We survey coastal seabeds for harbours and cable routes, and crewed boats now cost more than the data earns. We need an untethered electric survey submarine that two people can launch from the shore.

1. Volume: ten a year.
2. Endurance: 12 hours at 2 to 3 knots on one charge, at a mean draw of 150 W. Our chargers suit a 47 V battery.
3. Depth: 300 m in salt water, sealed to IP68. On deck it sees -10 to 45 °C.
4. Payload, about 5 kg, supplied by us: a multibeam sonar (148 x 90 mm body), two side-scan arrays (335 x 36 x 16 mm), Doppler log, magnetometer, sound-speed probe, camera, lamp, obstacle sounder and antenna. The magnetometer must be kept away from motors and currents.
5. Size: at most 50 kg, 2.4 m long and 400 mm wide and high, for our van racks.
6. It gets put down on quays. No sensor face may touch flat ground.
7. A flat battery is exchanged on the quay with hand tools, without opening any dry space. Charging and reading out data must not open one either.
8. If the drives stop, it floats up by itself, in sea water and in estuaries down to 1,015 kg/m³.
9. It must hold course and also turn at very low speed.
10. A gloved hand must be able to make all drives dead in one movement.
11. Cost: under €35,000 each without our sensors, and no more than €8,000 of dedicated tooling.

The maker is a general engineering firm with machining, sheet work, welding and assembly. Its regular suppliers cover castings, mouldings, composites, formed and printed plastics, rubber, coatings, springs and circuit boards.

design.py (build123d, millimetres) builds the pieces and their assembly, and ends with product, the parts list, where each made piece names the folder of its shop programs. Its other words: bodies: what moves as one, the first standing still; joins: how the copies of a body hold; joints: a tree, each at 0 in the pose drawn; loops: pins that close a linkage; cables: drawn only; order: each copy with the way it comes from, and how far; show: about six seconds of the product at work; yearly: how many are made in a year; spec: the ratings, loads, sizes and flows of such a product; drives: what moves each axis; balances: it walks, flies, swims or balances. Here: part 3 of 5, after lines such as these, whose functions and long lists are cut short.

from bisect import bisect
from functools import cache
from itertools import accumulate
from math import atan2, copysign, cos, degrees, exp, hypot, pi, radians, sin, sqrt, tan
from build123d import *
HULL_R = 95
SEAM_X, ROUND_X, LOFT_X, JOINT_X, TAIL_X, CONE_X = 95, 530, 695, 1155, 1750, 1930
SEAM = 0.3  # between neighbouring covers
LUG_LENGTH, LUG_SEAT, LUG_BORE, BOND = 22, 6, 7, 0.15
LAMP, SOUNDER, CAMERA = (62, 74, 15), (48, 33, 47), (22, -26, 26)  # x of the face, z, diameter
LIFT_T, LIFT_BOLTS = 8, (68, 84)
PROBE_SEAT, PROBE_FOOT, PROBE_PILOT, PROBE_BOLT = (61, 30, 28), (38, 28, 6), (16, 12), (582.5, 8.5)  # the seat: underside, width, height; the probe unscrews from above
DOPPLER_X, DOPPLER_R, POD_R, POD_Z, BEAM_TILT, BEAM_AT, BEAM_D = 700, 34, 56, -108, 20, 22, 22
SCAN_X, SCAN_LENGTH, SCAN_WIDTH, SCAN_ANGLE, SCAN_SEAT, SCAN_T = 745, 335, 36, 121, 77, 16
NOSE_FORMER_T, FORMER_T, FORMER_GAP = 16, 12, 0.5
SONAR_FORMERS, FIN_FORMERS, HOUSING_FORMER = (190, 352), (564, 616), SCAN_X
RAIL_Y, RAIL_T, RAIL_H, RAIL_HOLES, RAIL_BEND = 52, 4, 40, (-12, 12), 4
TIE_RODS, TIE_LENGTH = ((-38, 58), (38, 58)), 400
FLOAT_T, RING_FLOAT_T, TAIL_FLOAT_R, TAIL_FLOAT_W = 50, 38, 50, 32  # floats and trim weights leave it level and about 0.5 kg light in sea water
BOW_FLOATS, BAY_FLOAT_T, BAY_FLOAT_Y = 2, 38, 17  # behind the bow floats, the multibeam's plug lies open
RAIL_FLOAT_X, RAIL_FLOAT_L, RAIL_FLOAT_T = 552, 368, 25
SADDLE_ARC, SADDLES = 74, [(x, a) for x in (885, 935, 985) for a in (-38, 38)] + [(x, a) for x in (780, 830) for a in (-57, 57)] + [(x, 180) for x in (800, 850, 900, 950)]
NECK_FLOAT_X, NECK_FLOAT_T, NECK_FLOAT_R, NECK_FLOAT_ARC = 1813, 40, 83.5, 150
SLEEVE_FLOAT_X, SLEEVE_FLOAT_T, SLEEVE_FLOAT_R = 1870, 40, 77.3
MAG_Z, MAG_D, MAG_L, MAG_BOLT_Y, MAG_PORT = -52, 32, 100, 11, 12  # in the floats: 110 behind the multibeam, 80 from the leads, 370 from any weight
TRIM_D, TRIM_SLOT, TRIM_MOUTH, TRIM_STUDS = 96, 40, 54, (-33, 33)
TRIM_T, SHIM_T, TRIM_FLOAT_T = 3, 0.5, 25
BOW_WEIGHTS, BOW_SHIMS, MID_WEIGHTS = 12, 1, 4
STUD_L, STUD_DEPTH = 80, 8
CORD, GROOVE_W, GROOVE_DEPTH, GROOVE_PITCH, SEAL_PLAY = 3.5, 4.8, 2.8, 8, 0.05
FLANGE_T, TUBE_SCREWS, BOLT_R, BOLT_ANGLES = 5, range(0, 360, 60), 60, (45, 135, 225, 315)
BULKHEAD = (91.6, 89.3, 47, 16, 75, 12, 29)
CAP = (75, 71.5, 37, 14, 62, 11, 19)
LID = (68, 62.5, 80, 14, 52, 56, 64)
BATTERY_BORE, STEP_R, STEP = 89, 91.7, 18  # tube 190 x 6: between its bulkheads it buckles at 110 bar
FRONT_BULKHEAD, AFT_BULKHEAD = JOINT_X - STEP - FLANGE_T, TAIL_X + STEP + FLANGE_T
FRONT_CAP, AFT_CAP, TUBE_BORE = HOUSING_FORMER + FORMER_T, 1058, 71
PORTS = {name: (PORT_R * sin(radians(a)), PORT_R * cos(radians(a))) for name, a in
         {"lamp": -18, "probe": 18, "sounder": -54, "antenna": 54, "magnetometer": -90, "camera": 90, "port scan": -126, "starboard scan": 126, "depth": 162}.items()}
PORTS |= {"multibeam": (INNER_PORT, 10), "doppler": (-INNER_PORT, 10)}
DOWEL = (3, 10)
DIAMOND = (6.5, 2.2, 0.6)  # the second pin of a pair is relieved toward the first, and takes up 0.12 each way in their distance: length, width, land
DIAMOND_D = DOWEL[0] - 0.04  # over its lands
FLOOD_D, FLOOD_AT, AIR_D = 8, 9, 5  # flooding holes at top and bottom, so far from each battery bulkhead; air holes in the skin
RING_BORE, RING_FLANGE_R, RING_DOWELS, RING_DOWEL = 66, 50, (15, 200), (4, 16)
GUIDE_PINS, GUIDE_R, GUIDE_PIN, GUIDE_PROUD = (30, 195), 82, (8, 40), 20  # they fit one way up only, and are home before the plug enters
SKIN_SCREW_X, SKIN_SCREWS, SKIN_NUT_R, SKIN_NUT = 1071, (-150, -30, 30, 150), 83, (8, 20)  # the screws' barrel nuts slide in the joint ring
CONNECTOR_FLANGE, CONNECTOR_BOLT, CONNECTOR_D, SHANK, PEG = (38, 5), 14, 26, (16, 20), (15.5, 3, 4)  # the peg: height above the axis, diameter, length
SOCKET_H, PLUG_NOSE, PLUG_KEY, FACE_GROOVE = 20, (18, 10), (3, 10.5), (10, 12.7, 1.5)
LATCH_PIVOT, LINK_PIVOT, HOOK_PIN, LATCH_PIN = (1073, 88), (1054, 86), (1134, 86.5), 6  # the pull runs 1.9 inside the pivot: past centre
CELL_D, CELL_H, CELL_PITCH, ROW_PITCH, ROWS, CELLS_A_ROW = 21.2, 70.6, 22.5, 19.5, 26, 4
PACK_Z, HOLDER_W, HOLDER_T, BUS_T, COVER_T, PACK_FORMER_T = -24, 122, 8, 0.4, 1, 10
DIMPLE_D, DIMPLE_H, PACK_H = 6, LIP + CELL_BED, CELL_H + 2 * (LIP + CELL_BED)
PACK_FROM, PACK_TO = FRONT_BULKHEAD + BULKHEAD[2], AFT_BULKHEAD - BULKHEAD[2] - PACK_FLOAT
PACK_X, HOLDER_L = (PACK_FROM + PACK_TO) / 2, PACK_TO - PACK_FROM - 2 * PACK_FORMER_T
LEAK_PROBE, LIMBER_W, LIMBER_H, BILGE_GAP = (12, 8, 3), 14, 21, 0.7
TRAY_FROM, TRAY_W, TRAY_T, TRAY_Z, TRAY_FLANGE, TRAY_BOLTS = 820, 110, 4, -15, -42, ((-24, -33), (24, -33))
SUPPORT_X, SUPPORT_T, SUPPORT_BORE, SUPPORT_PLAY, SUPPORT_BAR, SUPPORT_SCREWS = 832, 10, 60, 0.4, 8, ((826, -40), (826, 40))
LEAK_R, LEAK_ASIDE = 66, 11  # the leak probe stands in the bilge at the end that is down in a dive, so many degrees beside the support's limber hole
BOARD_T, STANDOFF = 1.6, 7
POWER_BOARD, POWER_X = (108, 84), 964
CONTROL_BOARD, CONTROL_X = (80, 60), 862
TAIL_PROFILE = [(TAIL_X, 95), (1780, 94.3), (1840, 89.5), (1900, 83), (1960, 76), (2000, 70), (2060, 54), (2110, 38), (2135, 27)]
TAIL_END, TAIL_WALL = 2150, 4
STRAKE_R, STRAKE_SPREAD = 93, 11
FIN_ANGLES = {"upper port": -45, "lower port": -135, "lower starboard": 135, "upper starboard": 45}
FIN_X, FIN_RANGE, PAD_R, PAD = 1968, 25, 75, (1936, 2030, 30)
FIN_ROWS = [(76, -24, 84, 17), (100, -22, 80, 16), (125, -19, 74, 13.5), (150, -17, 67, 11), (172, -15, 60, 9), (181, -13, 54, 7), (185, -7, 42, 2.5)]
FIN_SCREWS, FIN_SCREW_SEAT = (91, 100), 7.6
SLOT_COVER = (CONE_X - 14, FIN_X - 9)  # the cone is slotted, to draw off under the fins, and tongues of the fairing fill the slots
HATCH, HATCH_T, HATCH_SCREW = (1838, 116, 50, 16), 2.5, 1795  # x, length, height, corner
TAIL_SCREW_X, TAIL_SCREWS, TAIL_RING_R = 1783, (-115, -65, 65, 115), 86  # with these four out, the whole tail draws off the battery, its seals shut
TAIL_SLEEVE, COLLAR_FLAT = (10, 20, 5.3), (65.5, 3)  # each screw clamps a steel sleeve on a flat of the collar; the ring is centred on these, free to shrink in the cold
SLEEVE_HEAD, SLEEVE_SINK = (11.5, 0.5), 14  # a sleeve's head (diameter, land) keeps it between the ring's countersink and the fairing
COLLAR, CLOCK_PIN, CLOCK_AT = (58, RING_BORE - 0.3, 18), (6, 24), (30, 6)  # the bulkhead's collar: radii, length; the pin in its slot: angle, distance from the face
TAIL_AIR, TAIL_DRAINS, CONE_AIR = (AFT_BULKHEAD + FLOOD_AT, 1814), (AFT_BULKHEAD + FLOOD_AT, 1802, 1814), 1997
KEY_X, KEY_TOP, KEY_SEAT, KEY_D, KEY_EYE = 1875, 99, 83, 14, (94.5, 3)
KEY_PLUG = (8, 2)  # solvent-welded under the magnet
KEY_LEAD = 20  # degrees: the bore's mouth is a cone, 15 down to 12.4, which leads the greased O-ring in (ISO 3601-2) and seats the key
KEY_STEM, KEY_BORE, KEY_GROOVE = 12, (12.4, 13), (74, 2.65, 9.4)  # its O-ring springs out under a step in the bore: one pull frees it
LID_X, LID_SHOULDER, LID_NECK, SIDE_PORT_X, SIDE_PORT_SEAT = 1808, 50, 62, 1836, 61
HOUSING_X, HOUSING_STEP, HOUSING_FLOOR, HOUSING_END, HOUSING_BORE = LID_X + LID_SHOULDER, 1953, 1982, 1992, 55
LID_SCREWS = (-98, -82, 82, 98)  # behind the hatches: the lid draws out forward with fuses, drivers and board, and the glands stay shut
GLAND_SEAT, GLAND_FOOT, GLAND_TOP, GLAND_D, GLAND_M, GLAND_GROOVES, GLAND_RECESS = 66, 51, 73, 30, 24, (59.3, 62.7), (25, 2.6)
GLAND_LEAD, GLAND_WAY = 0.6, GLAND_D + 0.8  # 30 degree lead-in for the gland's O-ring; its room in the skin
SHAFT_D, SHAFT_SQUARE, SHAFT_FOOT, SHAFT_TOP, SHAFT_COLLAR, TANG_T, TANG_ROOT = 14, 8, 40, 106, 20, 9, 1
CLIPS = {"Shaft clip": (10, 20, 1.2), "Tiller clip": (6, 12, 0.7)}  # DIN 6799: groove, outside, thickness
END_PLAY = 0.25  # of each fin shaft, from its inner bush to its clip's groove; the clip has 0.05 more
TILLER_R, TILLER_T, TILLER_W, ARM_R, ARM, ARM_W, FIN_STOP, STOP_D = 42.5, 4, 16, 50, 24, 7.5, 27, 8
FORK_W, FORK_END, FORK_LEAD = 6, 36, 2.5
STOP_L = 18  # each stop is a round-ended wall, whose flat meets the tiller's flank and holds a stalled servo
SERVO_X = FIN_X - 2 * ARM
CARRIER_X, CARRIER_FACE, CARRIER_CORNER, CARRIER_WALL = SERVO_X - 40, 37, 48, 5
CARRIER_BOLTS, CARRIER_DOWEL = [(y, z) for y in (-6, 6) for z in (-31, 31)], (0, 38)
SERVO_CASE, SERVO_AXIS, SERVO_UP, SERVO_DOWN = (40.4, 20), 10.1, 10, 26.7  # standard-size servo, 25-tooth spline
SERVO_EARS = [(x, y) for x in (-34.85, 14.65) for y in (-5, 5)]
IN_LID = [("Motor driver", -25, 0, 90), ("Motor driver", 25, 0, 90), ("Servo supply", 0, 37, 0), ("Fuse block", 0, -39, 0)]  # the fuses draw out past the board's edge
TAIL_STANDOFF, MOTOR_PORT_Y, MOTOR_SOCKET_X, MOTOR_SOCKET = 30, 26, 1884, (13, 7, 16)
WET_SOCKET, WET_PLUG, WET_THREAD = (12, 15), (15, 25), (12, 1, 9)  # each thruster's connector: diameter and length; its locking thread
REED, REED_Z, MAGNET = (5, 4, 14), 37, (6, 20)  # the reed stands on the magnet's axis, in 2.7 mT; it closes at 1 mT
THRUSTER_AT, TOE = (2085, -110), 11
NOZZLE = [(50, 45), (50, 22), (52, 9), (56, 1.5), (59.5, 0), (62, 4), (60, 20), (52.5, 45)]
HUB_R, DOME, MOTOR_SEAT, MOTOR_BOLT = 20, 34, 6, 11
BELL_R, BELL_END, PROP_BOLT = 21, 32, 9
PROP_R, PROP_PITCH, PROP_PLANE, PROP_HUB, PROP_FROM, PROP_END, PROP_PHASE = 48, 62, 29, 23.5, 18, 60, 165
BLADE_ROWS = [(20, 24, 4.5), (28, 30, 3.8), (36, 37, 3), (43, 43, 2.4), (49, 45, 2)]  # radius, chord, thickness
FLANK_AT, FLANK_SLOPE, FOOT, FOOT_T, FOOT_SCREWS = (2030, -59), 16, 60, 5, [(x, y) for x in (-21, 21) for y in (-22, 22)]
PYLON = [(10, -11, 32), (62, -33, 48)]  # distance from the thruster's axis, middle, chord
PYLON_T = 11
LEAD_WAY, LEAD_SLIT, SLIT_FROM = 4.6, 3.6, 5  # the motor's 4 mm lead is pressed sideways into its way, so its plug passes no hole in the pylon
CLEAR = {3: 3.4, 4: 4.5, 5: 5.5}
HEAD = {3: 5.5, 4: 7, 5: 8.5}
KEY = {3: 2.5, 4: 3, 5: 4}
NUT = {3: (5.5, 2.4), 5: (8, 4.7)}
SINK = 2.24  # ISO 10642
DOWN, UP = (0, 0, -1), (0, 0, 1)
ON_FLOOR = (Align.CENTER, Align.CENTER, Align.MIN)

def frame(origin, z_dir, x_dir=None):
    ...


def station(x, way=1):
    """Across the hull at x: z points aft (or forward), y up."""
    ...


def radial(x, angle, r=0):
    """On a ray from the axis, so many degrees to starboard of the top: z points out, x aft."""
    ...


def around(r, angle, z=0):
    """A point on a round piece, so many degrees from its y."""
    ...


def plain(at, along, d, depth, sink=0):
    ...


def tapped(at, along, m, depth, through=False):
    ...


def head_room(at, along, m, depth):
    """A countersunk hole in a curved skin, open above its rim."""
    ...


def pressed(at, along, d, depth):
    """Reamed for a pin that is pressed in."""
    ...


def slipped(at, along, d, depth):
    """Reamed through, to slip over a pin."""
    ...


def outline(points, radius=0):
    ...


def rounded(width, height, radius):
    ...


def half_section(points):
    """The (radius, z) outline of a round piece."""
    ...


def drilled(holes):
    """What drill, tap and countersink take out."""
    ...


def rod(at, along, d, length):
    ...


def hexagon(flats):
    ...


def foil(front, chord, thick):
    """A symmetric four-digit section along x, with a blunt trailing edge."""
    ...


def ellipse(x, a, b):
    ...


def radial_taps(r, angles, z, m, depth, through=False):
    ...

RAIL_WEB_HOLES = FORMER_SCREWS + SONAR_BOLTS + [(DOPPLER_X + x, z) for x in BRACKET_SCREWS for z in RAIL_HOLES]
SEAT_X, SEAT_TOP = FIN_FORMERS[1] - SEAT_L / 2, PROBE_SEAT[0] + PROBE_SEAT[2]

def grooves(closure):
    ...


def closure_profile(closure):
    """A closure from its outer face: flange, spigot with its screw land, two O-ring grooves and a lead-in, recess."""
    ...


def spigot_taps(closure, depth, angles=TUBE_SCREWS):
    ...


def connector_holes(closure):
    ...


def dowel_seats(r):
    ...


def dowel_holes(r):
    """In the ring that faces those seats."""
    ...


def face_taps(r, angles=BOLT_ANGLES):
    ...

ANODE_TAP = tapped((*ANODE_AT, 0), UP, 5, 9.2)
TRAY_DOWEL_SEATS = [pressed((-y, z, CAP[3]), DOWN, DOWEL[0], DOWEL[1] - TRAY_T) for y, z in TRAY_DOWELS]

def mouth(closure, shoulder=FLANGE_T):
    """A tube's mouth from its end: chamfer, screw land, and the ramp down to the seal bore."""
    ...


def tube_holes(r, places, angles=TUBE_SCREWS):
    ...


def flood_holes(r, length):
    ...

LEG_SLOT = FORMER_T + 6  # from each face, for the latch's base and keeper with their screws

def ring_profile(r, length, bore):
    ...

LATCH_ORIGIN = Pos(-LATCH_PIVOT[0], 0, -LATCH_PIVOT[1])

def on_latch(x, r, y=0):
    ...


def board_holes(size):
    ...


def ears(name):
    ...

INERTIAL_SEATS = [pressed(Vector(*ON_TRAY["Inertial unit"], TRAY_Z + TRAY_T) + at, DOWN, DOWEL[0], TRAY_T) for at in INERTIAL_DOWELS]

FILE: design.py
# ================================================================ tail skin
@cache
def tail_line():
    curve = Edge.make_spline([Vector(x, r) for x, r in TAIL_PROFILE], [Vector(1, 0), Vector(1, -0.5).normalized()])
    return [curve @ (k / 400) for k in range(401)]


def tail_r(x):
    line = tail_line()
    k = min(max(bisect([p.X for p in line], x), 1), len(line) - 1)
    a, b = line[k - 1], line[k]
    return a.Y + (b.Y - a.Y) * (x - a.X) / (b.X - a.X)


def tail_body(x0, x1, wall=0, tip=False):
    """The round tail from x0 to x1, so far under its skin."""
    with BuildPart() as body:
        with BuildSketch():
            with BuildLine():
                side = Spline(*[(x, tail_r(x) - wall) for x in (x0 + (x1 - x0) * k / 10 for k in range(11))])
                end = (TAIL_END - wall, 0) if tip else (x1, 0)
                if tip:
                    Bezier(side @ 1, side @ 1 + (side % 1) * (end[0] - x1), (end[0], 12), end)
                else:
                    Line(side @ 1, end)
                Polyline(end, (x0, 0), side @ 0)
            make_face()
        revolve(axis=Axis.X)
    return body.part


def straked(x):
    """The tail fairing's section: a strake runs up to each fin."""
    r = tail_r(x)
    rise = (STRAKE_R + (HULL_R - STRAKE_R) * (CONE_X - x) / (CONE_X - TAIL_X)) - r
    ring = [radial(x, a, r + max(rise, 0) * exp(-abs((a % 90 - 45) / STRAKE_SPREAD) ** 2.5)).position for a in range(0, 360, 5)]
    return Wire([Edge.make_spline(ring, periodic=True, parameters=list(range(len(ring) + 1)))])


def hatch_prism(grow, side=-1):
    x, length, height, corner = HATCH
    with BuildPart() as prism:
        with BuildSketch(radial(x, 90 * side, 60)):
            RectangleRounded(length + 2 * grow, height + 2 * grow, corner + grow)
        extrude(amount=50)
    return prism.part


TAIL_SCREW_SEAT, KEY_BOSS = COLLAR_FLAT[0] + TAIL_SLEEVE[1], HOUSING_BORE + 14.5
HATCH_SEAT = radial(HATCH_SCREW, -90, round(tail_r(HATCH_SCREW) - 0.4, 1))


def slot_cover():
    """Fills the cone's slot ahead of a gland; drawn for a fin on top."""
    (x0, x1), width = SLOT_COVER, GLAND_WAY - 2 * SEAM
    with BuildPart() as tongue:
        extrude(Plane.XZ * outline([(x0, GLAND_SEAT), (x1, GLAND_SEAT), (x1, PAD_R), (CONE_X - SEAM, PAD_R), (CONE_X - SEAM - 0.5, PAD_R + 5), (x0, PAD_R + 5)]), width / 2, both=True)
        add([rod((x0, 0, 0), (1, 0, 0), 2 * LID[0] + 0.5, x1 - x0), rod((FIN_X, 0, 0), UP, GLAND_WAY, HULL_R)], mode=Mode.SUBTRACT)
    return tongue.part


def on_key_cone(r, seat):
    """Radius and height on the cone that the key's head meets at that seat."""
    return (r, seat + (r - KEY_D / 2) / tan(radians(KEY_LEAD)))


def make_tail_fairing():
    with BuildPart() as room:
        add(tail_body(LID_X + 4, CONE_X + 1, TAIL_WALL))
        add([rod((TAIL_X - 1, 0, 0), (1, 0, 0), 2 * STEP_R + 0.5, STEP + FLANGE_T + 2), rod((TAIL_X, 0, 0), (1, 0, 0), 2 * TAIL_RING_R + 0.5, LID_X + 5 - TAIL_X)])
        add(rod((KEY_X, 0, KEY_BOSS), UP, 26, 30), mode=Mode.SUBTRACT)
    with BuildPart() as fairing:
        add(Solid.make_loft([straked(TAIL_X + SEAM + (CONE_X - TAIL_X - 2 * SEAM) * k / 9) for k in range(10)]))
        add(room.part, mode=Mode.SUBTRACT)
        add([Rot(a, 0, 0) * slot_cover() for a in FIN_ANGLES.values()])
        for side in (-1, 1):
            add(hatch_prism(SEAM, side) - tail_body(TAIL_X + 10, CONE_X, HATCH_T + 0.05), mode=Mode.SUBTRACT)
            with BuildSketch(radial(HATCH[0] + 11, 90 * side, 70)):  # behind the hatch
                RectangleRounded(HATCH[1] - 38, HATCH[2] - 14, 10)
            extrude(amount=30, mode=Mode.SUBTRACT)
            add(head_room((HATCH_SCREW, -side * HATCH_SEAT.position.Y, 0), (0, -side, 0), 4, 10), mode=Mode.SUBTRACT)
        add([radial(TAIL_SCREW_X, a, RING_BORE) * rod((0, 0, 0), UP, HEAD[5] + 1.5, 35) for a in TAIL_SCREWS], mode=Mode.SUBTRACT)  # clear of the heads
        add([rod((x, 0, 0), DOWN, FLOOD_D, HULL_R) for x in TAIL_DRAINS] + [rod((x, 0, 0), UP, AIR_D, HULL_R) for x in TAIL_AIR], mode=Mode.SUBTRACT)
        (neck, wide), step = (d / 2 for d in KEY_BORE), KEY_GROOVE[0] + KEY_GROOVE[1]
        key_way = [(0, 60), (KEY_D / 2, 60), (KEY_D / 2, KEY_BOSS), (wide, KEY_BOSS + 1.5), (wide, step - 1), (neck, step),
                   on_key_cone(neck, KEY_SEAT), on_key_cone(KEY_D / 2 + 0.5, KEY_SEAT), (KEY_D / 2 + 0.5, KEY_TOP), (0, KEY_TOP)]
        revolve(Pos(KEY_X, 0, 0) * half_section(key_way), Axis((KEY_X, 0, 0), UP), mode=Mode.SUBTRACT)
    return fairing.part


def make_hatch():
    with BuildPart() as hatch:
        add(tail_body(TAIL_X + 10, CONE_X))
        add(tail_body(TAIL_X + 5, CONE_X + 5, HATCH_T), mode=Mode.SUBTRACT)
        add(hatch_prism(0), mode=Mode.INTERSECT)
        add(head_room(HATCH_SEAT.position, (0, 1, 0), 4, 5), mode=Mode.SUBTRACT)
    return hatch.part


THRUSTER = frame((*THRUSTER_AT, 0), (cos(radians(TOE)), sin(radians(TOE)), 0), (-sin(radians(TOE)), cos(radians(TOE)), 0))
FLANK = frame((*FLANK_AT, 0), (sin(radians(FLANK_SLOPE)), -cos(radians(FLANK_SLOPE)), 0), (cos(radians(FLANK_SLOPE)), sin(radians(FLANK_SLOPE)), 0))
SIDES = (Location(), Rot(180, 0, 0))  # port, starboard
CONE_SEATS = [radial(FIN_X, a, round(tail_r(FIN_X) - 0.7, 1)) for a in (0, 180)]


def make_tail_cone():
    with BuildPart() as cone:
        add(tail_body(CONE_X, TAIL_PROFILE[-1][0], tip=True))
        add(rod((CONE_X - 6, 0, 0), (1, 0, 0), 2 * (tail_r(CONE_X) - TAIL_WALL - 0.4), 7))
        for angle in FIN_ANGLES.values():  # a flat under each fin
            with BuildSketch(radial((PAD[0] + PAD[1]) / 2, angle, PAD_R)):
                RectangleRounded(PAD[1] - PAD[0], PAD[2] - 8, 10)
            extrude(amount=-18, taper=-25)
            with Locations(radial(FIN_X, angle, PAD_R)):
                Box(120, 90, 20, align=ON_FLOOR, mode=Mode.SUBTRACT)
        add([rod((CONE_X - 7, 0, 0), (1, 0, 0), 2 * LID[0] + 0.5, HOUSING_FLOOR - CONE_X + 7), station(HOUSING_FLOOR - 1) * Solid.make_cone(LID[0] + 0.25, LID[0] - 4, 13)], mode=Mode.SUBTRACT)
        add(tail_body(HOUSING_END, TAIL_PROFILE[-1][0], TAIL_WALL + 3.5, tip=True), mode=Mode.SUBTRACT)
        for side in SIDES:  # a seat for each thruster
            with Locations(side * FLANK * Pos(-FOOT / 2 - 1, 0)):
                Box(140, 90, 20, align=(Align.MIN, Align.CENTER, Align.MIN), mode=Mode.SUBTRACT)
            extrude(side * FLANK * rounded(FOOT + 2, FOOT + 2, 9), -13)
            add([side * FLANK * rod((x, y, 1), DOWN, 2.8, 15) for x, y in FOOT_SCREWS] + [side * FLANK * rod((9, 0, 1), DOWN, WET_PLUG[0] + 7, 20)], mode=Mode.SUBTRACT)
        with BuildSketch(*[radial(CONE_X, a, 60) for a in FIN_ANGLES.values()]):
            SlotCenterToCenter(2 * (FIN_X - CONE_X), GLAND_WAY)
        extrude(amount=20, mode=Mode.SUBTRACT)
        for seat in CONE_SEATS:
            add(head_room(seat.position, -seat.z_axis.direction, 4, 8), mode=Mode.SUBTRACT)
        add(rod((TAIL_END - 20, 0, 0), (1, 0, 0), 12, 25), mode=Mode.SUBTRACT)  # floods and drains
        add(rod((CONE_AIR, 0, -HULL_R), UP, AIR_D, 2 * HULL_R), mode=Mode.SUBTRACT)
    return cone.part


def tang_sketch(play):
    with BuildSketch() as sketch:
        Circle(SHAFT_COLLAR / 2 + play)
        Rectangle(2 * SHAFT_COLLAR, TANG_T + 2 * play, mode=Mode.INTERSECT)
    return sketch.sketch


def make_tail_fin():
    root = FIN_ROWS[0][0]
    with BuildPart() as fin:
        loft([Pos(0, 0, r) * Face(foil(*row)) for r, *row in FIN_ROWS])
        extrude(tang_sketch(0.1), SHAFT_TOP + 1, dir=UP, mode=Mode.SUBTRACT)
        extrude(tang_sketch(TANG_ROOT), root + TANG_ROOT, dir=UP, mode=Mode.SUBTRACT)
        for r in FIN_SCREWS:
            add(head_room((0, FIN_SCREW_SEAT, r), (0, -1, 0), 3, 17), mode=Mode.SUBTRACT)
    return fin.part


KEY_FOOT, KEY_DOME = KEY_BOSS - 0.5, 5
KEY_L, KEY_SHOULDER = KEY_TOP - KEY_FOOT, KEY_SEAT - KEY_FOOT
KEY_POCKET, KEY_MOUTH = (MAGNET[0] + 0.1, KEY_PLUG[1] + MAGNET[1] + 0.2), (KEY_PLUG[0] + 0.1, KEY_PLUG[1])
KEY_PROFILE = [(KEY_STEM / 2 - 0.8, 0), (KEY_STEM / 2, 0.8), on_key_cone(KEY_STEM / 2, KEY_SHOULDER), (KEY_D / 2, KEY_SHOULDER)]
KEY_RING = (KEY_GROOVE[0] - KEY_FOOT, KEY_GROOVE[0] - KEY_FOOT + KEY_GROOVE[1])
LANYARD_HOLE = plain((0, -KEY_D / 2, KEY_EYE[0] - KEY_FOOT), (0, 1, 0), KEY_EYE[1], KEY_D + 1)


def make_key():
    """Carries the magnet that holds the battery's contactors in, bedded in epoxy and shut in by a plug."""
    with BuildPart() as key:
        revolve(half_section([(0, 0), *KEY_PROFILE, (KEY_D / 2, KEY_L), (0, KEY_L)]), Axis.Z)
        fillet(key.edges().sort_by(Axis.Z)[-1], KEY_DOME)
        revolve(half_section([(KEY_GROOVE[2] / 2, z) for z in KEY_RING] + [(KEY_D, z) for z in KEY_RING[::-1]]), Axis.Z, mode=Mode.SUBTRACT)
        add([rod((0, 0, 0), UP, *KEY_POCKET), rod((0, 0, 0), UP, *KEY_MOUTH), *drilled([LANYARD_HOLE])], mode=Mode.SUBTRACT)
    return key.part


def make_key_plug():
    return make_round(*KEY_PLUG)


# ================================================================ inside the tail
TAIL_RING_L = LID_X - AFT_BULKHEAD
CLOCK_SEAT = pressed(around(TAIL_RING_R, CLOCK_AT[0], TAIL_RING_L - CLOCK_AT[1]), around(-1, CLOCK_AT[0]), CLOCK_PIN[0], CLOCK_PIN[1] + 2)
TAIL_RING_HOLES = [*(plain(around(BOLT_R - 5, a), UP, CLEAR[5], FORMER_T + 1) for a in BOLT_ANGLES), *dowel_holes(BOLT_R - 5), CLOCK_SEAT,
                   *(slipped(around(TAIL_RING_R, a, LID_X - TAIL_SCREW_X), around(-1, a), TAIL_SLEEVE[0], TAIL_RING_R - RING_BORE) | {"countersink": SLEEVE_SINK} for a in TAIL_SCREWS),
                   *radial_taps(TAIL_RING_R, (-90, 90), LID_X - HATCH_SCREW, 4, 11), *flood_holes(TAIL_RING_R, TAIL_RING_L),
                   plain((0, -TAIL_RING_R, LID_X - TAIL_DRAINS[1]), (0, 1, 0), FLOOD_D, TAIL_RING_R - RING_FLANGE_R + 1)]  # opens the lid's anode to the sea


def make_tail_ring():
    with BuildPart() as ring:
        revolve(half_section(ring_profile(TAIL_RING_R, TAIL_RING_L, RING_BORE)), Axis.Z)
        add(drilled(TAIL_RING_HOLES), mode=Mode.SUBTRACT)
    return ring.part


SLEEVE_R = TAIL_SLEEVE[0] / 2 - 0.025  # slides in the ring
SLEEVE_RIM_R, SLEEVE_RIM_Z = SLEEVE_HEAD[0] / 2, TAIL_SLEEVE[1] - SLEEVE_HEAD[1]
SLEEVE_OUTSIDE = [(SLEEVE_R - 0.3, 0), (SLEEVE_R, 0.8), (SLEEVE_R, SLEEVE_RIM_Z - SLEEVE_RIM_R + SLEEVE_R), (SLEEVE_RIM_R, SLEEVE_RIM_Z), (SLEEVE_RIM_R, TAIL_SLEEVE[1])]


def make_tail_sleeve():
    _, length, bore = TAIL_SLEEVE
    with BuildPart() as sleeve:
        revolve(half_section([(bore / 2, 0), *SLEEVE_OUTSIDE, (bore / 2, length)]), Axis.Z)
    return sleeve.part


IN_LID_AT = [(name, Pos(x, y, LID[3]) * Rot(0, 0, turn)) for name, x, y, turn in IN_LID]
LID_UNIT_TAPS = [tapped((at * Pos(*ear)).position, DOWN, 3, 7) for name, at in IN_LID_AT for ear in ears(name)]
LID_BOARD_TAPS = [tapped((x, y, LID[3]), DOWN, 3, 9.5) for x, y in board_holes(CONTROL_BOARD)]
SIDE_PORTS = radial_taps(SIDE_PORT_SEAT, (-90, 90), SIDE_PORT_X - LID_X, 10, SIDE_PORT_SEAT - LID[4], True)
LID_HOLES = [*connector_holes(LID), ANODE_TAP, *face_taps(BOLT_R - 5), *dowel_seats(BOLT_R - 5), *LID_UNIT_TAPS, *LID_BOARD_TAPS, *SIDE_PORTS, *spigot_taps(LID, 6.5, LID_SCREWS)]

def make_tail_lid():
    with BuildPart() as lid:
        revolve(half_section(closure_profile(LID)), Axis.Z)
        add([rod(hole["at"], -Vector(hole["along"]), 20, 5) for hole in SIDE_PORTS], mode=Mode.SUBTRACT)
        add(drilled(LID_HOLES), mode=Mode.SUBTRACT)
    return lid.part


HOUSING_L = HOUSING_END - HOUSING_X
HOUSING_OUTSIDE = [(LID[0], 0), (LID[0], HOUSING_FLOOR - 1 - HOUSING_X), (LID[0] - 4, HOUSING_L)]
HOUSING_INSIDE = [*mouth(LID, LID_SHOULDER), (LID[1], HOUSING_STEP - HOUSING_X), (HOUSING_BORE, HOUSING_STEP + 2 - HOUSING_X), (HOUSING_BORE, HOUSING_FLOOR - HOUSING_X)]
GLAND_TAPS = radial_taps(GLAND_SEAT, FIN_ANGLES.values(), FIN_X - HOUSING_X, GLAND_M, GLAND_SEAT - HOUSING_BORE + 1.2, True)
MOTOR_PORTS = [tapped((side * MOTOR_PORT_Y, 0, HOUSING_L), DOWN, 10, HOUSING_END - HOUSING_FLOOR, True) for side in (-1, 1)]
CONE_TAPS = radial_taps(LID[0], (0, 180), FIN_X - HOUSING_X, 4, 7.5)
HOUSING_SINKS = tube_holes(LID[0], [LID[5] - LID_SHOULDER], LID_SCREWS)
CARRIER_TAPS = [tapped((y, z, HOUSING_FLOOR - HOUSING_X), UP, 3, 6) for y, z in CARRIER_BOLTS]
CARRIER_SEAT = pressed((*CARRIER_DOWEL, HOUSING_FLOOR - HOUSING_X), UP, DOWEL[0], DOWEL[1] - CARRIER_WALL)
HOUSING_HOLES = [*MOTOR_PORTS, *CONE_TAPS, *HOUSING_SINKS, *CARRIER_TAPS, CARRIER_SEAT]


def make_tail_housing():
    with BuildPart() as housing:
        revolve(half_section([*HOUSING_INSIDE[::-1], *HOUSING_OUTSIDE, (0, HOUSING_L), (0, HOUSING_FLOOR - HOUSING_X)]), Axis.Z)
        for hole in GLAND_TAPS:
            add([rod(hole["at"], -Vector(hole["along"]), GLAND_D + 1, 5), rod(hole["at"], hole["along"], *GLAND_RECESS)], mode=Mode.SUBTRACT)
            add(frame(hole["at"], hole["along"]) * Solid.make_cone(GLAND_RECESS[0] / 2 + GLAND_LEAD * tan(pi / 6), GLAND_RECESS[0] / 2, GLAND_LEAD), mode=Mode.SUBTRACT)
        add(drilled(GLAND_TAPS + HOUSING_HOLES), mode=Mode.SUBTRACT)
    return housing.part


GLAND_L, GLAND_SHOULDER, GLAND_BORE, BUSH_DEPTH, SHAFT_GROOVE = GLAND_TOP - GLAND_FOOT, GLAND_SEAT - GLAND_FOOT, SHAFT_D + 0.2, 7.2, (SHAFT_D / 2 + 1.2, 2)
GLAND_NECK, GLAND_THREAD, BUSH_R = GLAND_M / 2 - 1, GLAND_SHOULDER - 2.65, SHAFT_D / 2 + 1  # the O-ring is squeezed between this neck and the housing's recess
GLAND_PINS = [plain((side * (GLAND_D / 2 - 2.3), 0, GLAND_L), DOWN, 2.5, 3.5) for side in (-1, 1)]


def make_gland():
    r, (root, width) = GLAND_BORE / 2, SHAFT_GROOVE
    seals = [p for at in GLAND_GROOVES[::-1] for z in [at - GLAND_FOOT] for p in ((r, z + width), (root, z + width), (root, z), (r, z))]
    with BuildPart() as gland:
        revolve(half_section([(BUSH_R + 0.3, 0), (GLAND_M / 2 - 1, 0), (GLAND_M / 2, 1), (GLAND_M / 2, GLAND_THREAD), (GLAND_NECK, GLAND_THREAD), (GLAND_NECK, GLAND_SHOULDER),
                              (GLAND_D / 2, GLAND_SHOULDER), (GLAND_D / 2, GLAND_L), (BUSH_R + 0.3, GLAND_L), (BUSH_R, GLAND_L - 0.3), (BUSH_R, GLAND_L - BUSH_DEPTH),
                              (r, GLAND_L - BUSH_DEPTH), *seals, (r, BUSH_DEPTH), (BUSH_R, BUSH_DEPTH), (BUSH_R, 0.3)]), Axis.Z)
        add(drilled(GLAND_PINS), mode=Mode.SUBTRACT)  # for a pin spanner
    return gland.part


SHAFT_R, SQUARE_TO, COLLAR_FROM, COLLAR_TO = SHAFT_D / 2 - 0.015, TILLER_R + TILLER_T, GLAND_TOP + 1, FIN_ROWS[0][0]
FOOT_R, SQUARE_R, NECK_R = 3.9, 5.4, 6.4  # under the tiller; over the square's corners; at the clip, whose groove passes the seals untouched
CLIP_GROOVES = {name: (top - CLIPS[name][2] - 0.05, top) for name, top in (("Shaft clip", GLAND_FOOT - 1 - END_PLAY), ("Tiller clip", TILLER_R))}
# The shaft enters its gland foot first, so the cross holes never pass the seals. The sea presses its collar on the outer bush.
SHAFT_INBOARD = [(FOOT_R - 0.5, SHAFT_FOOT), (FOOT_R, SHAFT_FOOT + 0.5), (FOOT_R, TILLER_R), (SQUARE_R - 0.4, TILLER_R), (SQUARE_R, TILLER_R + 0.4), (SQUARE_R, SQUARE_TO),
                 (NECK_R, SQUARE_TO), (NECK_R, GLAND_FOOT - 1), (SHAFT_R, GLAND_FOOT + 0.5), (SHAFT_R, COLLAR_FROM), (SHAFT_COLLAR / 2, COLLAR_FROM)]
SHAFT_OUTBOARD = [(SHAFT_COLLAR / 2 - 1, SHAFT_TOP), (SHAFT_COLLAR / 2, SHAFT_TOP - 2)]
SHAFT_TAPS = [tapped((0, TANG_T / 2, r), (0, -1, 0), 3, TANG_T, True) for r in FIN_SCREWS]


def make_fin_shaft():
    with BuildPart() as shaft:
        revolve(half_section([(0, SHAFT_FOOT), *SHAFT_INBOARD, *SHAFT_OUTBOARD[::-1], (0, SHAFT_TOP)]), Axis.Z)
        for name, groove in CLIP_GROOVES.items():
            revolve(half_section([(CLIPS[name][0] / 2, z) for z in groove] + [(SHAFT_D, z) for z in groove[::-1]]), Axis.Z, mode=Mode.SUBTRACT)
        with BuildSketch(Plane.XY.offset(TILLER_R)):  # the square that the tiller turns
            Circle(SHAFT_D)
            Rectangle(SHAFT_SQUARE, SHAFT_SQUARE, mode=Mode.SUBTRACT)
        extrude(amount=TILLER_T, mode=Mode.SUBTRACT)
        with BuildSketch(Plane.YZ):  # two flats leave the tang that carries the blade
            with Locations(*[(side * (TANG_T + SHAFT_COLLAR) / 2, COLLAR_TO) for side in (-1, 1)]):
                RectangleRounded(SHAFT_COLLAR, SHAFT_TOP, TANG_ROOT, align=(Align.CENTER, Align.MIN))
        extrude(amount=SHAFT_COLLAR, both=True, mode=Mode.SUBTRACT)
        add(drilled(SHAFT_TAPS), mode=Mode.SUBTRACT)
    return shaft.part


def tiller_blank():
    """The fork's mouth is flared, to find the crank."""
    with BuildSketch() as sketch:
        Circle(TILLER_W / 2)
        Rectangle(FORK_END, TILLER_W, align=(Align.MAX, Align.CENTER))
        mouth = FORK_W / 2 + FORK_LEAD
        add(outline([(-FORK_END, -mouth), (mouth - FORK_END, 0), (-FORK_END, mouth)]), mode=Mode.SUBTRACT)
    return sketch.sketch


def fork_slot():
    with BuildSketch() as sketch:
        with Locations((0.5 - ARM - FORK_END / 4, 0)):
            SlotCenterToCenter(FORK_END / 2, FORK_W)
    return sketch.sketch


def make_tiller():
    with BuildPart() as tiller:
        extrude(tiller_blank(), TILLER_T, dir=UP)
        extrude(fork_slot(), TILLER_T, dir=UP, mode=Mode.SUBTRACT)
        Box(SHAFT_SQUARE + 0.05, SHAFT_SQUARE + 0.05, 3 * TILLER_T, mode=Mode.SUBTRACT)
    return tiller.part


SLEEVE = (FORK_W - 0.05, ARM_R - TILLER_R + 0.2, 3.1)  # runs in the fork; its screw draws it tight on the servo's arm


def make_crank_sleeve():
    return make_round(*SLEEVE)


def octagon(face, corner):
    with BuildSketch() as sketch:
        Rectangle(2 * face, 2 * face, rotation=45)
        Rectangle(2 * corner, 2 * corner, mode=Mode.INTERSECT)
    return sketch.sketch


PILOT_L, PILOT_R, CARRIER_INSIDE = 16, HOUSING_BORE - 0.3, (CARRIER_FACE - 7, CARRIER_CORNER - 6)
MOTOR_SOCKET_Y = CARRIER_INSIDE[1] - MOTOR_SOCKET[0] / 2 - 0.5  # the face of its pad


def make_servo_carrier():
    length, floor = HOUSING_FLOOR - CARRIER_X, station(HOUSING_FLOOR)
    with BuildPart() as carrier:
        extrude(station(CARRIER_X) * octagon(CARRIER_FACE, CARRIER_CORNER), length)
        with BuildSketch(station(HOUSING_FLOOR - PILOT_L)) as pilots:  # four ribs centre it in the housing's bore
            Rectangle(2 * HOUSING_BORE, 8)
            Rectangle(8, 2 * HOUSING_BORE)
            Circle(PILOT_R, mode=Mode.INTERSECT)
        extrude(pilots.sketch, PILOT_L)
        chamfer([edge for edge in carrier.edges().group_by(Axis.X)[-1] if edge.geom_type == GeomType.CIRCLE], 1.5)
        extrude(station(CARRIER_X) * octagon(*CARRIER_INSIDE), length - CARRIER_WALL, mode=Mode.SUBTRACT)
        for d, spots in ((CLEAR[3], CARRIER_BOLTS), (DOWEL[0] + 0.2, [CARRIER_DOWEL]), (14, [(-MOTOR_PORT_Y, 0), (MOTOR_PORT_Y, 0)])):
            add([floor * rod((y, z, 0), DOWN, d, CARRIER_WALL) for y, z in spots], mode=Mode.SUBTRACT)
        with Locations(*[radial(MOTOR_SOCKET_X + MOTOR_SOCKET[2] / 2, a, MOTOR_SOCKET_Y) for a in (-90, 90)]):
            Box(MOTOR_SOCKET[2], MOTOR_SOCKET[0] + 4, 10, align=ON_FLOOR)
        with Locations((KEY_X - 6, 0, CARRIER_CORNER - 1)):  # holds the reed switch under the key
            Box(CARRIER_X - KEY_X + 8, 10, 5, align=(Align.MIN, Align.CENTER, Align.MAX))
        with Locations((KEY_X, 0, REED_Z)):
            Box(REED[0] + 2 * BOND, REED[1] + 2 * BOND, REED[2], align=ON_FLOOR, mode=Mode.SUBTRACT)
        for angle in FIN_ANGLES.values():
            servo, shaft = radial(SERVO_X, angle, CARRIER_FACE), radial(FIN_X, angle)
            with Locations(servo * Pos(SERVO_AXIS - SERVO_CASE[0] / 2, 0)):
                Box(SERVO_CASE[0] + 0.6, SERVO_CASE[1] + 0.6, 20, mode=Mode.SUBTRACT)
            add([servo * rod((x, y, 1), DOWN, 2.3, 10) for x, y in SERVO_EARS], mode=Mode.SUBTRACT)
            with BuildSketch(shaft * Pos(0, 0, CARRIER_FACE)) as stops:  # stop a knocked fin
                with Locations(*[Rot(0, 0, -side * FIN_STOP) * Pos(-ARM, side * (TILLER_W + STOP_D) / 2) for side in (-1, 1)]):
                    SlotCenterToCenter(STOP_L, STOP_D)
            extrude(stops.sketch, SQUARE_TO - CARRIER_FACE)
    return carrier.part


def make_servo_case():
    length, width = SERVO_CASE
    with BuildPart() as case:
        with Locations((SERVO_AXIS - length / 2, 0, -SERVO_DOWN)):
            Box(length, width, SERVO_UP + SERVO_DOWN, align=ON_FLOOR)
        fillet(case.edges().filter_by(Axis.Z), 1)
        with BuildSketch():
            with Locations((SERVO_AXIS - length / 2, 0)):
                RectangleRounded(54.5, width, 1.6)
            with Locations(*SERVO_EARS):
                Circle(2.2, mode=Mode.SUBTRACT)
        extrude(amount=2.5)
        add([rod((0, 0, SERVO_UP), UP, 13, 1.6), rod((-8, 0, SERVO_UP), UP, 10, 1.6)])
        add(rod((0, 0, SERVO_UP - 0.4), UP, 6, 3), mode=Mode.SUBTRACT)
    return case.part


SPLINE_TOP = SERVO_UP + 5.4


def make_servo_output():
    with BuildPart() as output:
        add(rod((0, 0, SPLINE_TOP), DOWN, 5.9, 5.8))
        add(rod((0, 0, SPLINE_TOP), DOWN, 3, 5.2), mode=Mode.SUBTRACT)
    return output.part


def make_servo_arm():
    low = ARM_R - CARRIER_FACE
    with BuildPart() as arm:
        with BuildSketch(Plane.XY.offset(low)):
            Circle(5.5)
            with Locations((ARM / 2, 0)):
                SlotCenterToCenter(ARM, ARM_W)
        extrude(amount=TILLER_T)
        add([rod((0, 0, SPLINE_TOP), DOWN, 5.9, 5), rod((0, 0, 0), UP, CLEAR[3], 20), rod((ARM, 0, 0), UP, 3, 20)], mode=Mode.SUBTRACT)
    return arm.part


# ================================================================ thrusters, drawn along z from the nozzle's lip; x points at the hull
def on_lead(r):
    """The way of the motor's lead through the pylon, so far from the thruster's axis."""
    (r0, z0, _), (r1, z1, _) = PYLON
    return Vector(r, 0, z0 + (z1 - z0) * (r - r0) / (r1 - r0))


def make_nozzle():
    foot = THRUSTER.inverse() * FLANK
    with BuildPart() as nozzle:
        with BuildSketch(Plane.XZ):
            with BuildLine():
                Line(*NOZZLE[:2])
                Spline(*NOZZLE[1:], tangents=[(0, -1), (-0.4, 1)])
                Line(NOZZLE[-1], NOZZLE[0])
            make_face()
            with BuildLine():  # the nose cone
                Polyline((0, MOTOR_SEAT - DOME), (0, MOTOR_SEAT), (HUB_R, MOTOR_SEAT))
                Bezier((HUB_R, MOTOR_SEAT), (HUB_R, -14), (9, MOTOR_SEAT - DOME), (0, MOTOR_SEAT - DOME))
            make_face()
        revolve(axis=Axis.Z)
        for angle in range(0, 360, 90):
            across = lambda r: Rot(0, 0, angle) * frame((r, 0, 0), (1, 0, 0), UP)
            loft([across(12) * Face(foil(-10, 15, 4.5)), across(55.5) * Face(foil(4, 14, 4))])
        loft([frame((r, 0, 0), (1, 0, 0), UP) * Face(ellipse(z, chord / 2, PYLON_T / 2)) for r, z, chord in PYLON])
        with BuildSketch(Plane.XZ):  # web from the foot to the nozzle
            add(outline([(56, -22), (70, -22), (70, 22), (56, 22)]))
        extrude(amount=PYLON_T / 2 + 0.5, both=True)
        extrude(foot * rounded(FOOT, FOOT, 8), FOOT_T)
        with Locations(foot):
            Box(200, 200, 40, align=(Align.CENTER, Align.CENTER, Align.MAX), mode=Mode.SUBTRACT)
        add([foot * rod((x, y, -1), UP, 3.9, FOOT_T + 3) for x, y in FOOT_SCREWS], mode=Mode.SUBTRACT)
        for side in (-1, 1):
            add([rod((0, side * MOTOR_BOLT, MOTOR_SEAT - 8), UP, CLEAR[3], 9), rod((0, side * MOTOR_BOLT, MOTOR_SEAT - 8), DOWN, 6.2, DOME)], mode=Mode.SUBTRACT)
        add(rod((0, 0, MOTOR_SEAT), UP, 2 * BELL_R + 2, 20), mode=Mode.SUBTRACT)
        add([rod((0, 0, MOTOR_SEAT), DOWN, 14, 19), rod(on_lead(2), on_lead(3) - on_lead(2), LEAD_WAY, 85)], mode=Mode.SUBTRACT)
        near, far, rise = SLIT_FROM, SLIT_FROM + LEAD_SLIT, LEAD_SLIT / 2 * (on_lead(1) - on_lead(0)).length
        slit = [(near, MOTOR_SEAT), (far, MOTOR_SEAT), *((r, on_lead(r).Z + way * rise) for r, way in ((far, 1), (80, 1), (80, -1), (near, -1)))]
        extrude(Plane.XZ * outline(slit), FOOT / 2 + 1, dir=(0, -1, 0), mode=Mode.SUBTRACT)
    return nozzle.part


def make_propeller(hand):
    with BuildPart() as propeller:
        for k in range(3):
            sections = []
            for r, chord, thick in BLADE_ROWS:
                slope = Vector(0, 2 * pi * r, PROP_PITCH).normalized()
                sections.append(Rot(0, 0, PROP_PHASE + 120 * k) * frame((r, 0, PROP_PLANE), (1, 0, 0), slope) * Face(foil(-chord / 2, chord, thick)))
            loft(sections)
        Cylinder(PROP_R, 2 * PROP_END, mode=Mode.INTERSECT)
        with BuildSketch(Plane.XZ):
            with BuildLine():
                Polyline((0, PROP_END), (0, PROP_FROM), (PROP_HUB, PROP_FROM), (PROP_HUB, BELL_END + 5))
                Bezier((PROP_HUB, BELL_END + 5), (PROP_HUB, BELL_END + 16), (8, PROP_END), (0, PROP_END))
            make_face()
        revolve(axis=Axis.Z)
        add(rod((0, 0, BELL_END), DOWN, 2 * BELL_R + 0.3, 20), mode=Mode.SUBTRACT)
        for a in (90, 270):
            add([rod(around(PROP_BOLT, a, BELL_END + 8), DOWN, CLEAR[3], 9), rod(around(PROP_BOLT, a, BELL_END + 8), UP, 6.2, 25)], mode=Mode.SUBTRACT)
        if hand < 0:
            mirror(about=Plane.XZ, mode=Mode.REPLACE)
    return propeller.part


def make_port_propeller():
    return make_propeller(1)


def make_starboard_propeller():
    return make_propeller(-1)


STATOR_TAPS = [tapped((0, side * MOTOR_BOLT, MOTOR_SEAT), UP, 3, 5) for side in (-1, 1)]
ROTOR_TAPS = [tapped(around(PROP_BOLT, a, BELL_END), DOWN, 3, 5, True) for a in (90, 270)]


def make_stator():
    z = MOTOR_SEAT
    with BuildPart() as stator:
        revolve(half_section([(0, z), (HUB_R, z), (HUB_R, z + 4), (BELL_R - 3.6, z + 4), (BELL_R - 3.6, BELL_END - 6.5), (6, BELL_END - 6.5), (6, BELL_END - 5.05), (4.03, BELL_END - 5.05), (4.03, z + 2), (0, z + 2)]), Axis.Z)
        add(drilled(STATOR_TAPS), mode=Mode.SUBTRACT)
    return stator.part


def make_rotor():
    z = MOTOR_SEAT + 4.5
    with BuildPart() as rotor:
        revolve(half_section([(0, z - 2.45), (4, z - 2.45), (4, BELL_END - 5), (BELL_R - 3, BELL_END - 5), (BELL_R - 3, z), (BELL_R, z), (BELL_R, BELL_END - 0.5), (BELL_R - 0.5, BELL_END), (0, BELL_END)]), Axis.Z)
        add(drilled(ROTOR_TAPS), mode=Mode.SUBTRACT)
    return rotor.part


# ================================================================ standard parts
@cache
def make_screw(standard, m, length):
    r, tip = m / 2, [(0, -length), (m / 2 - 0.12 * m, -length), (m / 2, 0.12 * m - length)]
    head = {"ISO4762": lambda: [(r, 0), (HEAD[m] / 2, 0), (HEAD[m] / 2, 0.9 * m), (HEAD[m] / 2 - 0.1 * m, m), (0, m)],
            "ISO7380": lambda: [(r, 0), (0.95 * m, 0), (0.95 * m, 0.1 * m), (0.8 * m, 0.3 * m), (0.4 * m, 0.55 * m), (0, 0.55 * m)],
            "ISO10642": lambda: [(r, r - SINK * r), (SINK * r, 0), (0, 0)],
            "TAPPING": lambda: [(r, 0), (0.95 * m, 0), (0.95 * m, 0.45 * m), (0.62 * m, 0.8 * m), (0, 0.8 * m)]}[standard]()
    with BuildPart() as screw:
        revolve(half_section((tip if standard != "TAPPING" else [(0, -length), (0.1 * m, -length), (r, 0.8 * m - length)]) + head), Axis.Z)
        extrude(Pos(0, 0, head[-1][1]) * hexagon(KEY[m] if standard == "ISO4762" else 0.62 * m), -0.45 * m, mode=Mode.SUBTRACT)
    return screw.part


def make_nut(m):
    with BuildPart() as nut:
        extrude(hexagon(NUT[m][0]), NUT[m][1])
        Cylinder(m / 2, 20, mode=Mode.SUBTRACT)
    return nut.part


def make_lock_nut():
    """ISO 7040 M5."""
    with BuildPart() as nut:
        extrude(hexagon(NUT[5][0]), NUT[5][1])
        Cylinder(3.7, 6.2, align=ON_FLOOR)
        Cylinder(2.5, 20, mode=Mode.SUBTRACT)
    return nut.part


SKIN_NUT_TAP = tapped((0, 0, SKIN_NUT[0] / 2), DOWN, 4, SKIN_NUT[0])


def make_skin_nut():
    with BuildPart() as nut:
        Cylinder(SKIN_NUT[0] / 2, SKIN_NUT[1], rotation=(0, 90, 0))
        Cylinder(2, 2 * SKIN_NUT[0], mode=Mode.SUBTRACT)
        with Locations((-SKIN_NUT[1] / 2, 0, 0)):
            Box(3, 1.2, SKIN_NUT[0], mode=Mode.SUBTRACT)
    return nut.part


def make_clip(groove, outside, thickness):
    with BuildPart() as clip:
        with BuildSketch():
            Circle(outside / 2)
            Circle(groove / 2, mode=Mode.SUBTRACT)
            Rectangle(outside, 0.85 * groove, align=(Align.MIN, Align.CENTER), mode=Mode.SUBTRACT)
        extrude(amount=thickness)
    return clip.part


def make_round(d, length, bore=0):
    with BuildPart() as piece:
        Cylinder(d / 2, length, align=ON_FLOOR)
        if bore:
            Cylinder(bore / 2, length, align=ON_FLOOR, mode=Mode.SUBTRACT)
    return piece.part


def make_pin(d, length):
    with BuildPart() as pin:
        Cylinder(d / 2, length, align=ON_FLOOR)
        chamfer(pin.edges().filter_by(GeomType.CIRCLE), d / 10)
    return pin.part


def make_diamond_pin():
    """Its shank is pressed in; its head bears on two lands, along y."""
    length, width, land = DIAMOND
    tip = sqrt(DIAMOND_D**2 - land**2) / 2 * width / (width - land)
    with BuildPart() as pin:
        add(make_pin(*DOWEL))
        with BuildSketch(Plane.XY.offset(DOWEL[1])):
            Circle(DOWEL[0])
            add(outline([(width / 2, 0), (0, tip), (-width / 2, 0), (0, -tip)]) & Circle(DIAMOND_D / 2, mode=Mode.PRIVATE), mode=Mode.SUBTRACT)
        extrude(amount=-length, mode=Mode.SUBTRACT)
    return pin.part


def make_guide_pin():
    """A knurl, 0.2 over size, bites into the plastic; it is drawn plain"""
    r, length = GUIDE_PIN[0] / 2, GUIDE_PIN[1]
    with BuildPart() as pin:
        revolve(half_section([(0, 0), (r - 0.8, 0), (r, 0.8), (r, length - 6), (r - 1, length - 2.5), (1, length), (0, length)]), Axis.Z)
    return pin.part


def make_threaded_rod(length):
    with BuildPart() as tie:
        add(rod((0, 0, 0), DOWN, 5, length))
    return tie.part


def make_o_ring(bore, cord):
    with BuildPart() as ring:
        Torus((bore + cord) / 2, cord / 2)
    return ring.part


def make_closure_seal(closure):
    """As it sits: stretched about 2% onto its groove's root, so that it enters the tube without a fold."""
    return make_o_ring(2 * (closure[1] - GROOVE_DEPTH), CORD)


def make_bush(bore, outside, length, flange):
    with BuildPart() as bush:
        revolve(half_section([(bore / 2 + 0.02, 1), (flange / 2, 1), (flange / 2, 0), (outside / 2, 0), (outside / 2, 1.6 - length), (outside / 2 - 0.3, 1 - length), (bore / 2 + 0.02, 1 - length)]), Axis.Z)
    return bush.part


def make_fitting(d, height, bore=0, length=18):
    """An M10 bulkhead fitting with a face seal under its hexagon."""
    with BuildPart() as fitting:
        extrude(hexagon(16), 5)
        add([rod((0, 0, 0), UP, d, height), rod((0, 0, 0), DOWN, 10, length)])
        if bore:
            Cylinder(bore / 2, 80, mode=Mode.SUBTRACT)
    return fitting.part


def make_thruster_plug():
    with BuildPart() as plug:
        Cylinder(WET_PLUG[0] / 2, WET_PLUG[1], align=ON_FLOOR)
        chamfer(plug.edges().sort_by(Axis.Z)[-1], 3)
        Cylinder(WET_THREAD[0] / 2, WET_THREAD[2], align=ON_FLOOR, mode=Mode.SUBTRACT)
    return plug.part


def connector_body(height):
    side, thickness = CONNECTOR_FLANGE
    inner, outer, depth = FACE_GROOVE
    with BuildPart() as body:
        with BuildSketch():
            RectangleRounded(side, side, 5)
            with GridLocations(2 * CONNECTOR_BOLT, 2 * CONNECTOR_BOLT, 2, 2):
                Circle(CLEAR[4] / 2, mode=Mode.SUBTRACT)
        extrude(amount=thickness)
        add([rod((0, 0, 0), UP, CONNECTOR_D, height), rod((0, 0, 0), DOWN, SHANK[0] - 0.1, SHANK[1]), rod((0, PEG[0], 0), DOWN, *PEG[1:])])
        revolve(half_section([(inner, 0), (outer, 0), (outer, depth), (inner, depth)]), Axis.Z, mode=Mode.SUBTRACT)
    return body.part


def make_module_socket():
    (d, length), (width, reach) = PLUG_NOSE, PLUG_KEY
    with BuildPart() as socket:
        add(connector_body(SOCKET_H))
        revolve(half_section([(0, SOCKET_H), (d / 2 + 1, SOCKET_H), (d / 2 + 0.05, SOCKET_H - 1.5), (d / 2 + 0.05, SOCKET_H - length - 0.5), (0, SOCKET_H - length - 0.5)]), Axis.Z, mode=Mode.SUBTRACT)
        with Locations((0, 0, SOCKET_H)):
            Box(width + 0.5, reach + 0.3, length + 0.5, align=(Align.CENTER, Align.MIN, Align.MAX), mode=Mode.SUBTRACT)
    return socket.part


def make_module_plug(gap):
    """Its shoulder stays clear of the socket: the ring takes the joint's load."""
    (d, length), (width, reach) = PLUG_NOSE, PLUG_KEY
    with BuildPart() as plug:
        add([connector_body(gap - SOCKET_H - 0.5), rod((0, 0, 0), UP, d, gap - SOCKET_H + length)])
        chamfer(plug.edges().sort_by(Axis.Z)[-1], 1.5)
        with Locations((0, 0, gap - SOCKET_H - 1)):
            Box(width, reach, length - 1, align=(Align.CENTER, Align.MIN, Align.MIN))
    return plug.part


def make_anode():
    with BuildPart() as anode:
        add([Solid.make_cone(12, 10, 10), rod((0, 0, 0), DOWN, 5, 7.5)])
    return anode.part


def make_block(length, width, height):
    with BuildPart() as block:
        Box(length, width, height, align=ON_FLOOR)
    return block.part


# ================================================================ where each copy stands
def heads(place, holes, above=0):
    """The places of the screws in these holes: on the hole's seat, or so far above its mouth."""
    return [place * frame(Vector(h["at"]) + Vector(h["along"]) * (h.get("seat", (0, 0))[1] - above), -Vector(h["along"])) for h in holes]


def with_seats(holes):
    return [hole for hole in holes if "seat" in hole]


HERE, AFT, FORWARD, TO_PORT, TO_STARBOARD = Location(), (1, 0, 0), (-1, 0, 0), (0, -1, 0), (0, 1, 0)
FLIP = Rot(180, 0, 0)
BOW, DOPPLER = station(SEAM_X, -1), Pos(DOPPLER_X, 0, 0)
SCANS = [radial(SCAN_X, side * SCAN_ANGLE, SCAN_SEAT) for side in (-1, 1)]
LATCHES = [radial(LATCH_PIVOT[0], side * 90, LATCH_PIVOT[1]) for side in (-1, 1)]
CLOSURES = {"Front cap": (station(FRONT_CAP), CAP), "Aft cap": (station(AFT_CAP, -1), CAP), "Front bulkhead": (station(FRONT_BULKHEAD), BULKHEAD),
            "Aft bulkhead": (station(AFT_BULKHEAD, -1), BULKHEAD), "Tail lid": (station(LID_X), LID)}
IN_TAIL, TAIL_RING = CLOSURES["Tail lid"][0], station(LID_X, -1)
ON_CAP = {name: frame((FRONT_CAP, y, z), FORWARD) for name, (y, z) in PORTS.items()}
PACK_ENDS = [station(PACK_FROM), station(PACK_TO, -1)]
PACK_TOP, PACK_BOTTOM, MANAGER_LIFT = PACK_Z + PACK_H / 2, PACK_Z - PACK_H / 2, 4
POWER_AT, CONTROL_AT = (frame((x, 0, TRAY_Z - STANDOFF), DOWN, AFT) for x in (POWER_X, CONTROL_X))
TAIL_BOARD_AT = IN_TAIL * Pos(0, 0, LID[3] + TAIL_STANDOFF)
UNDER_TRAY = [at * Pos(*hole) for at, size in ((POWER_AT, POWER_BOARD), (CONTROL_AT, CONTROL_BOARD)) for hole in board_holes(size)]
FINS, SERVOS = ([radial(x, a) for a in FIN_ANGLES.values()] for x in (FIN_X, SERVO_X))
CRANKS = [at * Pos(ARM, 0, ARM_R) * FLIP for at in SERVOS]
FRONT_BILGE = station(SUPPORT_X, -1) * Rot(0, 0, -LEAK_ASIDE) * Pos(0, -LEAK_R)
BILGES = [frame((x, LIMBER_W / 2, BILGE_GAP - BATTERY_BORE + LEAK_PROBE[0] / 2), TO_PORT, UP) for x in (PACK_FROM + PACK_FORMER_T / 2, PACK_TO - PACK_FORMER_T / 2)]
SEAT_AT = Pos(SEAT_X, 0, PROBE_SEAT[0])
THRUSTERS = [side * THRUSTER for side in SIDES]
GROUPS = ROWS // 2
HOLDERS = [Pos(PACK_X, 0, PACK_BOTTOM), Pos(PACK_X, 0, PACK_TOP) * FLIP]
CONNECTORS = [station(FRONT_BULKHEAD, -1), station(AFT_BULKHEAD), station(AFT_CAP), TAIL_RING]
LIFT_AT, MAG_AT = Location(Plane.XZ.offset(-LIFT_T / 2)), station(FIN_FORMERS[0], -1) * Pos(0, MAG_Z)
BOW_TRIM, MID_TRIM = BOW * Pos(0, CAMERA[1]), station(AFT_CAP + TRIM_FLOAT_T)
BOW_STACK, MID_STACK = BOW_WEIGHTS * TRIM_T + BOW_SHIMS * SHIM_T, MID_WEIGHTS * TRIM_T
MOTOR_SOCKETS = [station(MOTOR_SOCKET_X) * Pos(side * (MOTOR_SOCKET_Y - MOTOR_SOCKET[1] / 2), 0) * Rot(0, 0, 90) for side in (-1, 1)]


def pack_face(x, top):
    return HOLDERS[top] * Pos(x, 0, -BUS_T)


def latch_pin(at, length):
    return [latch * LATCH_ORIGIN * frame((at[0], -length / 2, at[1]), TO_STARBOARD) for latch in LATCHES]


def on_draw_screw(x, way):
    return [latch * frame(on_latch(x, HOOK_PIN[1]), way, UP) for latch in LATCHES]


def pins(place, holes):
    return [at for hole in holes for at in heads(place, [hole], -hole["pin"])]


def pin_pair(place, holes):
    """A round pin, and a diamond pin whose x points at it."""
    first, second = pins(place, holes)
    return first, frame(second.position, second.z_axis.direction, first.position - second.position)


def seals(closure):
    return [at * Pos(0, 0, z + GROOVE_W / 2) for at, kind in CLOSURES.values() if kind is closure for z in grooves(kind)]


def each(places, *moves):
    return [at * move for at in places for move in moves]


TRAY_PINS, INERTIAL_PINS = pin_pair(station(AFT_CAP, -1), TRAY_DOWEL_SEATS), pin_pair(HERE, INERTIAL_SEATS)
PLACES = {name: [at] for name, (at, _) in CLOSURES.items()} | {
    # frame and payload
    "Nose former": [station(SEAM_X)], "Front sonar former": [station(SONAR_FORMERS[0])], "Rear sonar former": [station(SONAR_FORMERS[1])],
    "Fin former": [station(x) for x in FIN_FORMERS], "Housing former": [station(HOUSING_FORMER)], "Rail": list(SIDES),
    "Lifting plate": [LIFT_AT],
    "Bow float": [station(SONAR_FORMERS[0] + FORMER_T + k * FLOAT_T) for k in range(BOW_FLOATS)],
    "Bay float": [at for x in (FIN_FORMERS[1] - BAY_FLOAT_T, FIN_FORMERS[1] + FORMER_T) for at in (station(x + BAY_FLOAT_T, -1), station(x))],
    "Mid float": [station(x) for x in range(SONAR_FORMERS[1] + FORMER_T, FIN_FORMERS[0], FLOAT_T)],
    "Saddle float": [station(x) * Rot(0, 0, -a) for x, a in SADDLES], "Tail float": [station(HOUSING_END)],
    "Cone float": [station(HOUSING_END + FLOAT_T)], "Neck float": [side * station(NECK_FLOAT_X) for side in SIDES],
    "Rail float": each(SIDES, frame((RAIL_FLOAT_X, -RAIL_Y - RAIL_T, 0), TO_PORT, AFT)), "Sleeve float": [side * station(SLEEVE_FLOAT_X) * Rot(0, 0, 90) for side in SIDES],
    "Ring float": [station(AFT_CAP + LEG_SLOT)], "Trim float": [station(AFT_CAP), TAIL_RING * Rot(0, 0, 180)],
    "Trim weight": [at * Pos(0, 0, k * TRIM_T) for at, count in ((BOW_TRIM, BOW_WEIGHTS), (MID_TRIM, MID_WEIGHTS)) for k in range(count)],
    "Trim shim": [BOW_TRIM * Pos(0, 0, BOW_WEIGHTS * TRIM_T + k * SHIM_T) for k in range(BOW_SHIMS)],
    "Trim stud": [frame((x, y, z), way) * Pos(0, 0, STUD_L) for x, z, way in ((SEAM_X + NOSE_FORMER_T, CAMERA[1], FORWARD), (AFT_CAP - STUD_DEPTH, 0, AFT)) for y in TRIM_STUDS],
    "Trim nut": [at * Pos(y, 0, height) for at, height in ((BOW_TRIM, BOW_STACK), (MID_TRIM, MID_STACK)) for y in TRIM_STUDS],
    "Tie rod": [frame((SONAR_FORMERS[0] - 7 + TIE_LENGTH, y, z), AFT) for y, z in TIE_RODS],
    "Tie nut": [frame((x, y, z), way) for x, way in ((SONAR_FORMERS[0], FORWARD), (FIN_FORMERS[0] + FORMER_T, AFT)) for y, z in TIE_RODS],
    "Rail screw": [frame((x, side * (RAIL_Y + RAIL_T), z), (0, side, 0)) for side in (-1, 1) for x, z in RAIL_WEB_HOLES if x < HOUSING_FORMER - 100 or z < 0],
